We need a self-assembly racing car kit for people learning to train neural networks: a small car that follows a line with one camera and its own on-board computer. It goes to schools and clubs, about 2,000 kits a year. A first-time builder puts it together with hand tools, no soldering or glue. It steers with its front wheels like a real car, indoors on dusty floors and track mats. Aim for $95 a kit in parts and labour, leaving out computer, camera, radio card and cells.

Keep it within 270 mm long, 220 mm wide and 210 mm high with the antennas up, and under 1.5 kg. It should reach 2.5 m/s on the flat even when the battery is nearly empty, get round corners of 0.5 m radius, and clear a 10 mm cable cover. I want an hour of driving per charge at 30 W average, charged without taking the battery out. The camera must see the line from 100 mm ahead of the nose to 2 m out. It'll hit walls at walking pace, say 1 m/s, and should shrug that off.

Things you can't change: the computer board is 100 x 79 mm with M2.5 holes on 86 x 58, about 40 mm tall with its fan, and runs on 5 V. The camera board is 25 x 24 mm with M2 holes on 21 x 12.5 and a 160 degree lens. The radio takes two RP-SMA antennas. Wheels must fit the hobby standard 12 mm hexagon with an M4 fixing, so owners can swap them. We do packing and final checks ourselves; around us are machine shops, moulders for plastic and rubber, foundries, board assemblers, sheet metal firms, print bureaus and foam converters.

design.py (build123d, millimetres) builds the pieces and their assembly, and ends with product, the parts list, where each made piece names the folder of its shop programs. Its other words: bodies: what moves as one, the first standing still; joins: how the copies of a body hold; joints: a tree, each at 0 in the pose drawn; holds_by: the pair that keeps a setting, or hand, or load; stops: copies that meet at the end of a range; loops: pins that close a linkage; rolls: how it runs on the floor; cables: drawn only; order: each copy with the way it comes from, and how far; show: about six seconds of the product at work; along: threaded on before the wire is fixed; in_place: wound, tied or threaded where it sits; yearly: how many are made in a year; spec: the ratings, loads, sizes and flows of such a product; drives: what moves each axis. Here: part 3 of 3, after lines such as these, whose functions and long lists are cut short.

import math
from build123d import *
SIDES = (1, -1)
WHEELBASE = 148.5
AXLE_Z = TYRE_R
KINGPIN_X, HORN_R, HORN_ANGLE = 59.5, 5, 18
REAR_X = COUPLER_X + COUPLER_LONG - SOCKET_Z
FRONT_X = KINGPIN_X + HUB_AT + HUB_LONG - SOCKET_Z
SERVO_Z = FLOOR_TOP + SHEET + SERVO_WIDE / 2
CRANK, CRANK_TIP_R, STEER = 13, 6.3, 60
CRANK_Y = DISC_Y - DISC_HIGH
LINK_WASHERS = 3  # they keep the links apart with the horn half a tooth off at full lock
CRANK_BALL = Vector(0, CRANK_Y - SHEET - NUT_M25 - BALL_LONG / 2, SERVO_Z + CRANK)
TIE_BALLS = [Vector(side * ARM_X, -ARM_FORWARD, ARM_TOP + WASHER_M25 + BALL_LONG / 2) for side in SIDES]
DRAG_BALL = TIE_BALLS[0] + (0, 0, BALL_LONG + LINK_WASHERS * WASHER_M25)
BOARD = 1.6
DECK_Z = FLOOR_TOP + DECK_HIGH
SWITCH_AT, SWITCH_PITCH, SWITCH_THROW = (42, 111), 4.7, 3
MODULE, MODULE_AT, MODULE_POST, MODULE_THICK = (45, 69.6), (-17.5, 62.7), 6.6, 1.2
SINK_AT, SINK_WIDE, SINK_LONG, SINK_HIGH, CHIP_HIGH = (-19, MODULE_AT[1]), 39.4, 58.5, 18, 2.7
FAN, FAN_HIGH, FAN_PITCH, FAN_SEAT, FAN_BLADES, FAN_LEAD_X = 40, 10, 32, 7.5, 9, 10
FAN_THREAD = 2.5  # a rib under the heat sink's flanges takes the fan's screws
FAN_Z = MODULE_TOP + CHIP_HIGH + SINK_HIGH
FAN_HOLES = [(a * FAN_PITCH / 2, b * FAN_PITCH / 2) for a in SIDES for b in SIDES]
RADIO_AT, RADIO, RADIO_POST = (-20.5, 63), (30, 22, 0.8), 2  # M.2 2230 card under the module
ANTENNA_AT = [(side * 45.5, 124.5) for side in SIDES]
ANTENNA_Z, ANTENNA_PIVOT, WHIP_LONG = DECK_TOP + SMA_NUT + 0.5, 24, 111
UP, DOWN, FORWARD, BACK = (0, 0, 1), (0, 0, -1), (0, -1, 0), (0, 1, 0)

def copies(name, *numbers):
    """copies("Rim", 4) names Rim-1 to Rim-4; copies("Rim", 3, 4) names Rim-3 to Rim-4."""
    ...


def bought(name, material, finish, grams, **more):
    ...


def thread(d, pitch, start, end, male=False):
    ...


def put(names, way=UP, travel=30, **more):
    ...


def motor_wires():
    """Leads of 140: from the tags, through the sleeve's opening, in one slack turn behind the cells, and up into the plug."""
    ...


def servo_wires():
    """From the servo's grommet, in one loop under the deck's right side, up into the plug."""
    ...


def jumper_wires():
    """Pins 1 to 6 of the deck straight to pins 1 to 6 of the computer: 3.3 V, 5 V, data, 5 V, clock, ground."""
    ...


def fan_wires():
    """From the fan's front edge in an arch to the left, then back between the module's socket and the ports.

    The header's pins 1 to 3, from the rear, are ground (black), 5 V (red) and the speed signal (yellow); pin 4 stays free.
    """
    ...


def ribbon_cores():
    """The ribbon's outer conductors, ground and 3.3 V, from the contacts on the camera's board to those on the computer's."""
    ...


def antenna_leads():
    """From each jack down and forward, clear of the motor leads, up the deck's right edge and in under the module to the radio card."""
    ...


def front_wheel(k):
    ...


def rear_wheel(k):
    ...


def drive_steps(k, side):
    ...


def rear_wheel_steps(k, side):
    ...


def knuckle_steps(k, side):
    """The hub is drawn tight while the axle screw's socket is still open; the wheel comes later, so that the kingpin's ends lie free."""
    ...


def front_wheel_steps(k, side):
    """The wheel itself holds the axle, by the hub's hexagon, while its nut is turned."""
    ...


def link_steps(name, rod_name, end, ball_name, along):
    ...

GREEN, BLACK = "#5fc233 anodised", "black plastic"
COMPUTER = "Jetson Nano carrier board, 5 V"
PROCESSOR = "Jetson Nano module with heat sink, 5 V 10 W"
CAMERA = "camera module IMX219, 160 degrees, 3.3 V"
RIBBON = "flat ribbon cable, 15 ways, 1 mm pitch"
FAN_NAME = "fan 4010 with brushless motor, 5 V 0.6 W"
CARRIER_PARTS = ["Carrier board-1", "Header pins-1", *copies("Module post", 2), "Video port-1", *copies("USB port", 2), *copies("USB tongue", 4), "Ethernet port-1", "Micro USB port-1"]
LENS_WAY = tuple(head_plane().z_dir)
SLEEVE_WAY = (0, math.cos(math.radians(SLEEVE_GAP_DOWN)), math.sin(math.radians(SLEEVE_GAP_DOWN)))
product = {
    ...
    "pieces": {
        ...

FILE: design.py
        "Carrier board": bought(COMPUTER, "FR4", BLACK, 42, threads=[thread(2, 0.4, (RADIO_AT[0] - RADIO[0] / 2, RADIO_AT[1], RADIO_POST), (RADIO_AT[0] - RADIO[0] / 2, RADIO_AT[1], -BOARD))]),
        "Header pins": bought(COMPUTER, "brass", "gold", 1.5),
        "Module post": bought(COMPUTER, "steel", "tin", 0.5, threads=[thread(2, 0.4, (0, 0, MODULE_POST), (0, 0, 0))]),
        "Video port": bought(COMPUTER, "steel", "nickel", 7),
        "USB port": bought(COMPUTER, "steel", "nickel", 5),
        "USB tongue": bought(COMPUTER, "PA6", "#3c96e6 plastic", 0.2),
        "Ethernet port": bought(COMPUTER, "steel", "nickel", 5),
        "Micro USB port": bought(COMPUTER, "steel", "nickel", 0.3),
        "Processor module": bought(PROCESSOR, "FR4", BLACK, 17),
        "Heat sink": bought(PROCESSOR, "aluminium", "black paint", 50, threads=[thread(2.5, 0.45, (x, y, SINK_HIGH), (x, y, SINK_HIGH - FAN_THREAD)) for x, y in FAN_HOLES]),
        "Radio card": bought("Wi-Fi and Bluetooth card AC8265, M.2 2230, 3.3 V", "FR4", "green plastic", 2.5),
        "Fan frame": bought(FAN_NAME, "PBT-GF30", BLACK, 9),
        "Fan rotor": bought(FAN_NAME, "PBT-GF30", BLACK, 5),
        "Fan plug": bought("fan plug, 4 ways", "PA6", "white plastic", 0.4),
        "Camera": bought(CAMERA, "FR4", BLACK, 6),
        "Camera lens": bought(CAMERA, "glass", "#14141e plastic", 0.3),
        "Camera socket": bought(CAMERA, "PA6", "#f0ead2 plastic", 0.3),
        "Camera latch": bought(CAMERA, "PA6", "#3a3632 plastic", 0.05),
        "Ribbon": bought(RIBBON, "PET", "white plastic", 1, flexible=True),
        "Ribbon tab": bought(RIBBON, "PET", "#3c8ce6 plastic", 0.03),
        "Socket tab": bought(RIBBON, "PET", "#3c8ce6 plastic", 0.05),

        # Steel screws are class 8.8; those that turn, or go into a tapped hole, have a nylon locking patch
        **{name: {"bought": size} for size, names in {
            "ISO7045 M2x3": ["Radio screw"], "ISO7045 M2x5": ["Module screw"], "ISO7045 M2.5x6": ["Computer screw"],
            "ISO7045 M2.5x10": ["Fan screw"],
            "ISO7045 M3x4": ["Mast screw"], "ISO7045 M3x5": ["Motor screw", "Crank screw"], "ISO7045 M3x8": ["Bracket screw", "Servo screw"],
            "ISO7045 M3x6": ["Horn screw", "Plate screw", "Bumper screw", "Floor screw", "Deck screw"],
            "ISO7045 M4x8": ["Wheel screw"], "ISO7380 M4x20": ["Axle screw"],
            "ISO4032 M3": ["Bracket nut", "Servo nut"], "ISO4032 M2.5": ["Spacer nut"], "ISO7089 M2.5": ["Link washer"],
            "ISO10511 M2": ["Kingpin nut"], "ISO10511 M2.5": ["Link nut"], "ISO10511 M4": ["Axle nut"]}.items() for name in names},
        "Set screw": {"bought": "ISO4026 M4x3", "finish": "blackened steel"},
        "Camera screw": {"bought": "ISO7045 M2x5", "material": "PA6", "finish": BLACK},
    },
    "bodies": {
        "frame": ["Chassis-1"],
        "crank": ["Servo output-1", "Disc horn-1", "Horn screw-1", "Crank plate-1", *copies("Crank screw", 3), "Link screw-1", "Spacer nut-1", "Link nut-1", "Drag ball-1"],
        "drag link": ["Drag rod-1", *copies("Short ball end", 2)],
        "tie link": ["Tie rod-1", *copies("Long ball end", 2)],
        "left knuckle": ["Knuckle-1", "Large bearing-1", "Small bearing-1", "Long link screw-1", *copies("Link washer", 4), "Link nut-2", "Drag ball-2", "Tie ball-1"],
        "right knuckle": ["Knuckle-2", "Large bearing-2", "Small bearing-2", "Link screw-2", "Link washer-5", "Link nut-3", "Tie ball-2"],
        "left front wheel": front_wheel(1),
        "right front wheel": front_wheel(2),
        "left rear wheel": rear_wheel(1),
        "right rear wheel": rear_wheel(2),
        "fan rotor": ["Fan rotor-1"],
        "left whip": ["Antenna whip-1"],
        "right whip": ["Antenna whip-2"],
        "slider": ["Switch slider-1"],
    },
    "joins": [
        # The bearings are pushed onto crush ribs, and the axle screw and the hub keep them in
        *[[f"{bearing}-{k}", f"Knuckle-{k}", "press"] for bearing in ("Large bearing", "Small bearing") for k in (1, 2)],
        # The tyres are stretched over the lips by hand, and their beads grip the rim by the rubber's own pull
        *[[f"Tyre-{k}", f"Rim-{k}", "clamp"] for k in range(1, 5)],
        # The sleeve springs open over the cans and holds by its own spring, without a screw
        *[["Motor sleeve-1", motor, "clamp"] for motor in copies("Gearmotor", 2)],
        *[[part, "Expansion board-1", "solder"] for part in [*copies("Cell contact", 6), *copies("Computer post", 4), *copies("Motor socket", 2), "Power switch-1", "Charge jack-1", "Servo header-1", "Jumper header-1", "Thermistor-1", "Display tail-1"]],
        ["Display-1", "Expansion board-1", "glue"],
        # The plugs push on and pull off by hand, held by their sprung contacts, and each ribbon socket has a latch
        *[[f"Motor plug-{k}", f"Motor socket-{k}", "press"] for k in (1, 2)],
        ["Servo plug-1", "Servo header-1", "press"], ["Jumper plug-1", "Jumper header-1", "press"], ["Jumper plug-2", "Header pins-1", "press"],
        ["Fan plug-1", "Carrier board-1", "press"], ["Ribbon-1", "Camera socket-1", "press"], ["Ribbon-1", "Carrier board-1", "press"],
        # The computer comes with its ports soldered on and their tongues moulded in
        *[[part, "Carrier board-1", "solder"] for part in ["Header pins-1", "Video port-1", *copies("USB port", 2), "Ethernet port-1", "Micro USB port-1"]],
        *[[f"USB tongue-{k}", f"USB port-{(k + 1) // 2}", "press"] for k in range(1, 5)],
    ],
    "joints": [
        {"name": "steer", "type": "hinge", "on": "frame", "moves": "crank", "at": [0, CRANK_Y, SERVO_Z], "axis": [0, 1, 0], "range": [-STEER, STEER]},
        {"name": "drag", "type": "ball", "on": "crank", "moves": "drag link", "at": list(CRANK_BALL), "axis": [0, 1, 0]},
        *[{"name": f"{name} kingpin", "type": "hinge", "on": "frame", "moves": f"{name} knuckle", "at": [side * KINGPIN_X, 0, AXLE_Z], "axis": [0, 0, 1]} for name, side in zip(("left", "right"), SIDES)],
        {"name": "tie", "type": "ball", "on": "left knuckle", "moves": "tie link", "at": list(TIE_BALLS[0]), "axis": [0, 0, 1]},
        *[{"name": f"{name} front", "type": "hinge", "on": f"{name} knuckle", "moves": f"{name} front wheel", "at": [side * FRONT_X, 0, AXLE_Z], "axis": [1, 0, 0]} for name, side in zip(("left", "right"), SIDES)],
        *[{"name": f"{name} rear", "type": "hinge", "on": "frame", "moves": f"{name} rear wheel", "at": [side * REAR_X, WHEELBASE, AXLE_Z], "axis": [1, 0, 0]} for name, side in zip(("left", "right"), SIDES)],
        {"name": "fan", "type": "hinge", "on": "frame", "moves": "fan rotor", "at": [*SINK_AT, FAN_Z + FAN_HIGH / 2], "axis": [0, 0, 1]},
        *[{"name": f"{name} antenna", "type": "hinge", "on": "frame", "moves": f"{name} whip", "at": [*at, ANTENNA_Z + ANTENNA_PIVOT], "axis": [-1, 0, 0], "range": [0, 90],
           "holds_by": [f"Antenna base-{k}", f"Antenna whip-{k}"]} for k, name, at in zip((1, 2), ("left", "right"), ANTENNA_AT)],
        {"name": "power", "type": "slide", "on": "frame", "moves": "slider", "at": [SWITCH_AT[0] + 4, SWITCH_AT[1], DECK_Z - 3.25], "axis": [0, 1, 0], "range": [0, SWITCH_THROW],
         "holds_by": ["Power switch-1", "Switch slider-1"]},
    ],
    "stops": [
        *[{"joint": f"{name} antenna", "at": at, "between": [f"Antenna whip-{k}", f"Antenna base-{k}"]} for k, name in ((1, "left"), (2, "right")) for at in (0, 90)],
        *[{"joint": "power", "at": at, "between": ["Switch slider-1", "Power switch-1"]} for at in (0, SWITCH_THROW)],
    ],
    "loops": [
        {"between": ["drag link", "left knuckle"], "type": "ball", "at": list(DRAG_BALL), "axis": [0, 0, 1]},
        {"between": ["tie link", "right knuckle"], "type": "ball", "at": list(TIE_BALLS[1]), "axis": [0, 0, 1]},
    ],
    "drives": [
        {"joint": "steer", "by": ["Servo-1", "Servo output-1"], "rated": 0.35, "peak": 1.08, "speed": 430},
        *[{"joint": f"{name} rear", "by": [f"Gearmotor-{k}", f"Motor shaft-{k}"], "rated": 0.04, "peak": 0.15, "speed": 7000} for k, name in ((1, "left"), (2, "right"))],
        {"joint": "fan", "by": ["Fan frame-1", "Fan rotor-1"], "rated": 0.0005, "peak": 0.001, "speed": 30000},
    ],
    "rolls": {"along": list(FORWARD), "wheels": [["left front", "Tyre-1"], ["right front", "Tyre-2"], ["left rear", "Tyre-3"], ["right rear", "Tyre-4"]]},
    # Rails
    #   pack   three 18650 cells in series, 11.1 V (12.6 V full), through a 7.5 A fuse, protection (10 A), the monitor's shunt and the main transistor Q3 (50 A)
    #          2.5 A in driving; 7.4 A at most, with the servo stalled and both bridges at their limit
    #   5 V    step-down converter U5, 3 A: computer 2 A, by two wires of the jumper
    #   6 V    step-down converter U6, 3 A: servo, 2.5 A stalled
    #   3.3 V  regulator U9, from 5 V: pulse generators, monitor, display and the bridges' reference
    # Loads and inputs
    #   left and right gearmotor   bridge controllers U7 and U8 (own gate lines, dead time, short-circuit trip) with 30 V transistors, pulses from U3; red and black wire to J3 and J4 (3 A)
    #          each bridge limits to 2.5 A, also on reversing; a resettable fuse (holds 0.75 A, trips at 1.5) ends a stall within seconds
    #   servo and its potentiometer   pulses from U4; brown, red and orange wire to J5
    #   fan   the computer's fan header; black, red and yellow wire to its pins 1 to 3
    #   camera   the computer's camera socket; the ribbon
    #   antennas   the radio card; a coaxial lead each
    #   thermistor on the middle cell   comparator U10: it stops the charger at 45 C, and cuts the pack off at 60 C until it is back at 55
    #   stop   the car has no stop button: the slide switch carries only Q3's gate current and so cuts every drive, and the bridges let go without the computer's 3.3 V
    "cables": [*motor_wires(), *servo_wires(), *jumper_wires(), *fan_wires(), *ribbon_cores(), *antenna_leads()],
    "order": [
        {"put": ["Chassis-1"]},
        *drive_steps(1, 1), *drive_steps(2, -1),
        put("Motor sleeve-1", SLEEVE_WAY, 45),
        put("Servo bracket-1"), put(copies("Bracket screw", 4)), put(copies("Bracket nut", 4), DOWN, 10),
        put(["Servo-1", "Servo output-1"]), put(copies("Servo nut", 2), (1, 0, 0), 12), put(copies("Servo nut", 3, 4), (-1, 0, 0), 12), put(copies("Servo screw", 4), FORWARD, 15),
        put("Disc horn-1", FORWARD, 10), put("Horn screw-1", FORWARD, 15), put("Crank plate-1", FORWARD, 10), put(copies("Crank screw", 3), FORWARD, 15),
        put(copies("Bumper standoff", 3) + copies("Knuckle standoff", 4) + copies("Deck standoff", 4)), put(copies("Floor screw", 11), DOWN, 15),
        *knuckle_steps(1, 1), *knuckle_steps(2, -1), put(copies("Link washer", 4, 5)),
        link_steps("tie link", "Tie rod-1", "Long ball end", "Tie ball", Vector(1, 0, 0)), put("@tie link"),
        put("Link screw-2", UP, 20), put("Link nut-3", DOWN, 6), *[put(name) for name in copies("Link washer", LINK_WASHERS)],
        link_steps("drag link", "Drag rod-1", "Short ball end", "Drag ball", (CRANK_BALL - DRAG_BALL).normalized()),
        put("Spacer nut-1", FORWARD, 10), put("@drag link"), put("Link screw-1", FORWARD, 20), put("Link nut-1", BACK, 3.5),
        put("Long link screw-1", UP, 25), put("Link nut-2", DOWN, 6),
        put("Bumper foam-1"), put("Bumper plate-1"), put(copies("Bumper screw", 3), UP, 15),
        *front_wheel_steps(1, 1), *front_wheel_steps(2, -1), *rear_wheel_steps(1, 1), *rear_wheel_steps(2, -1),
        put("Cell pad-1", UP, 40),
        {"group": "deck", "steps": [
            {"put": ["Expansion board-1"]},
            put([*copies("Computer post", 4), "Jumper header-1"], UP, 10), put(["Display-1", "Display tail-1"], UP, 10), put("Thermistor-1", DOWN, 10),
            put(["Cell holder-1", *copies("Cell contact", 6)], DOWN, 10),
            put(["Power switch-1", "Switch slider-1"], DOWN, 10),
            put(["Charge jack-1", "Servo header-1", *copies("Motor socket", 2)], DOWN, 10),
            put(copies("Antenna jack", 2), DOWN, 15), put(copies("Antenna nut", 2), UP, 15),
            put("Camera mast-1"), put(copies("Mast screw", 2), DOWN, 10),
            put(copies("Cell", 3), DOWN, 25), put(["Servo plug-1", *copies("Motor plug", 2)], DOWN, 15)]},
        # The motor and servo leads let the deck rise 70, and are plugged in there, at its open underside
        # The cells charge in place; to change them, four floor screws free the deck with all that stands on it
        put("@deck", UP, 50), put(copies("Deck screw", 4), UP, 15),
        {"put": CARRIER_PARTS, "from": list(UP), "travel": 90}, put(copies("Computer screw", 4)),
        {"put": ["Radio card-1"], "path": [[-3.2, 0, 0], [0, 0, 30]]}, put("Radio screw-1", UP, 15),
        {"put": ["Processor module-1", "Heat sink-1"], "path": [[-4, 0, 0], [0, 0, 30]]}, put(copies("Module screw", 2)),
        put(["Fan frame-1", "Fan rotor-1"]), put(copies("Fan screw", 4), UP, 15), put("Fan plug-1"),
        put("Camera spacer-1", LENS_WAY, 10), put(["Camera-1", "Camera lens-1", "Camera socket-1", "Camera latch-1"], LENS_WAY, 10), put(copies("Camera screw", 4), LENS_WAY, 25),
        {"put": ["Ribbon-1", "Ribbon tab-1", "Socket tab-1"], "in_place": "threaded"},
        put(copies("Jumper plug", 2), UP, 20),
        *[put([f"Antenna base-{k}", f"Antenna whip-{k}"], UP, 15) for k in (1, 2)],
    ],
    "show": [
        {"move": {"roll": 250, "fan": 720}, "seconds": 1.5, "steady": True},
        {"move": {"steer": STEER, "roll": 330, "fan": 1200}, "seconds": 1},
        {"move": {"steer": -STEER, "roll": 450, "fan": 1920}, "seconds": 1.5},
        {"move": {"steer": 0, "roll": 530, "fan": 2400}, "seconds": 1},
        {"move": {"roll": 0, "fan": 3240}, "seconds": 1.5},
    ],
    "spec": {"size": [191, 240, 186], "grams": 1200, "volts": 12.6, "watts": 30, "run_hours": 1, "loads": [{"joint": "steer", "newton_metres": 1.08}]},
}
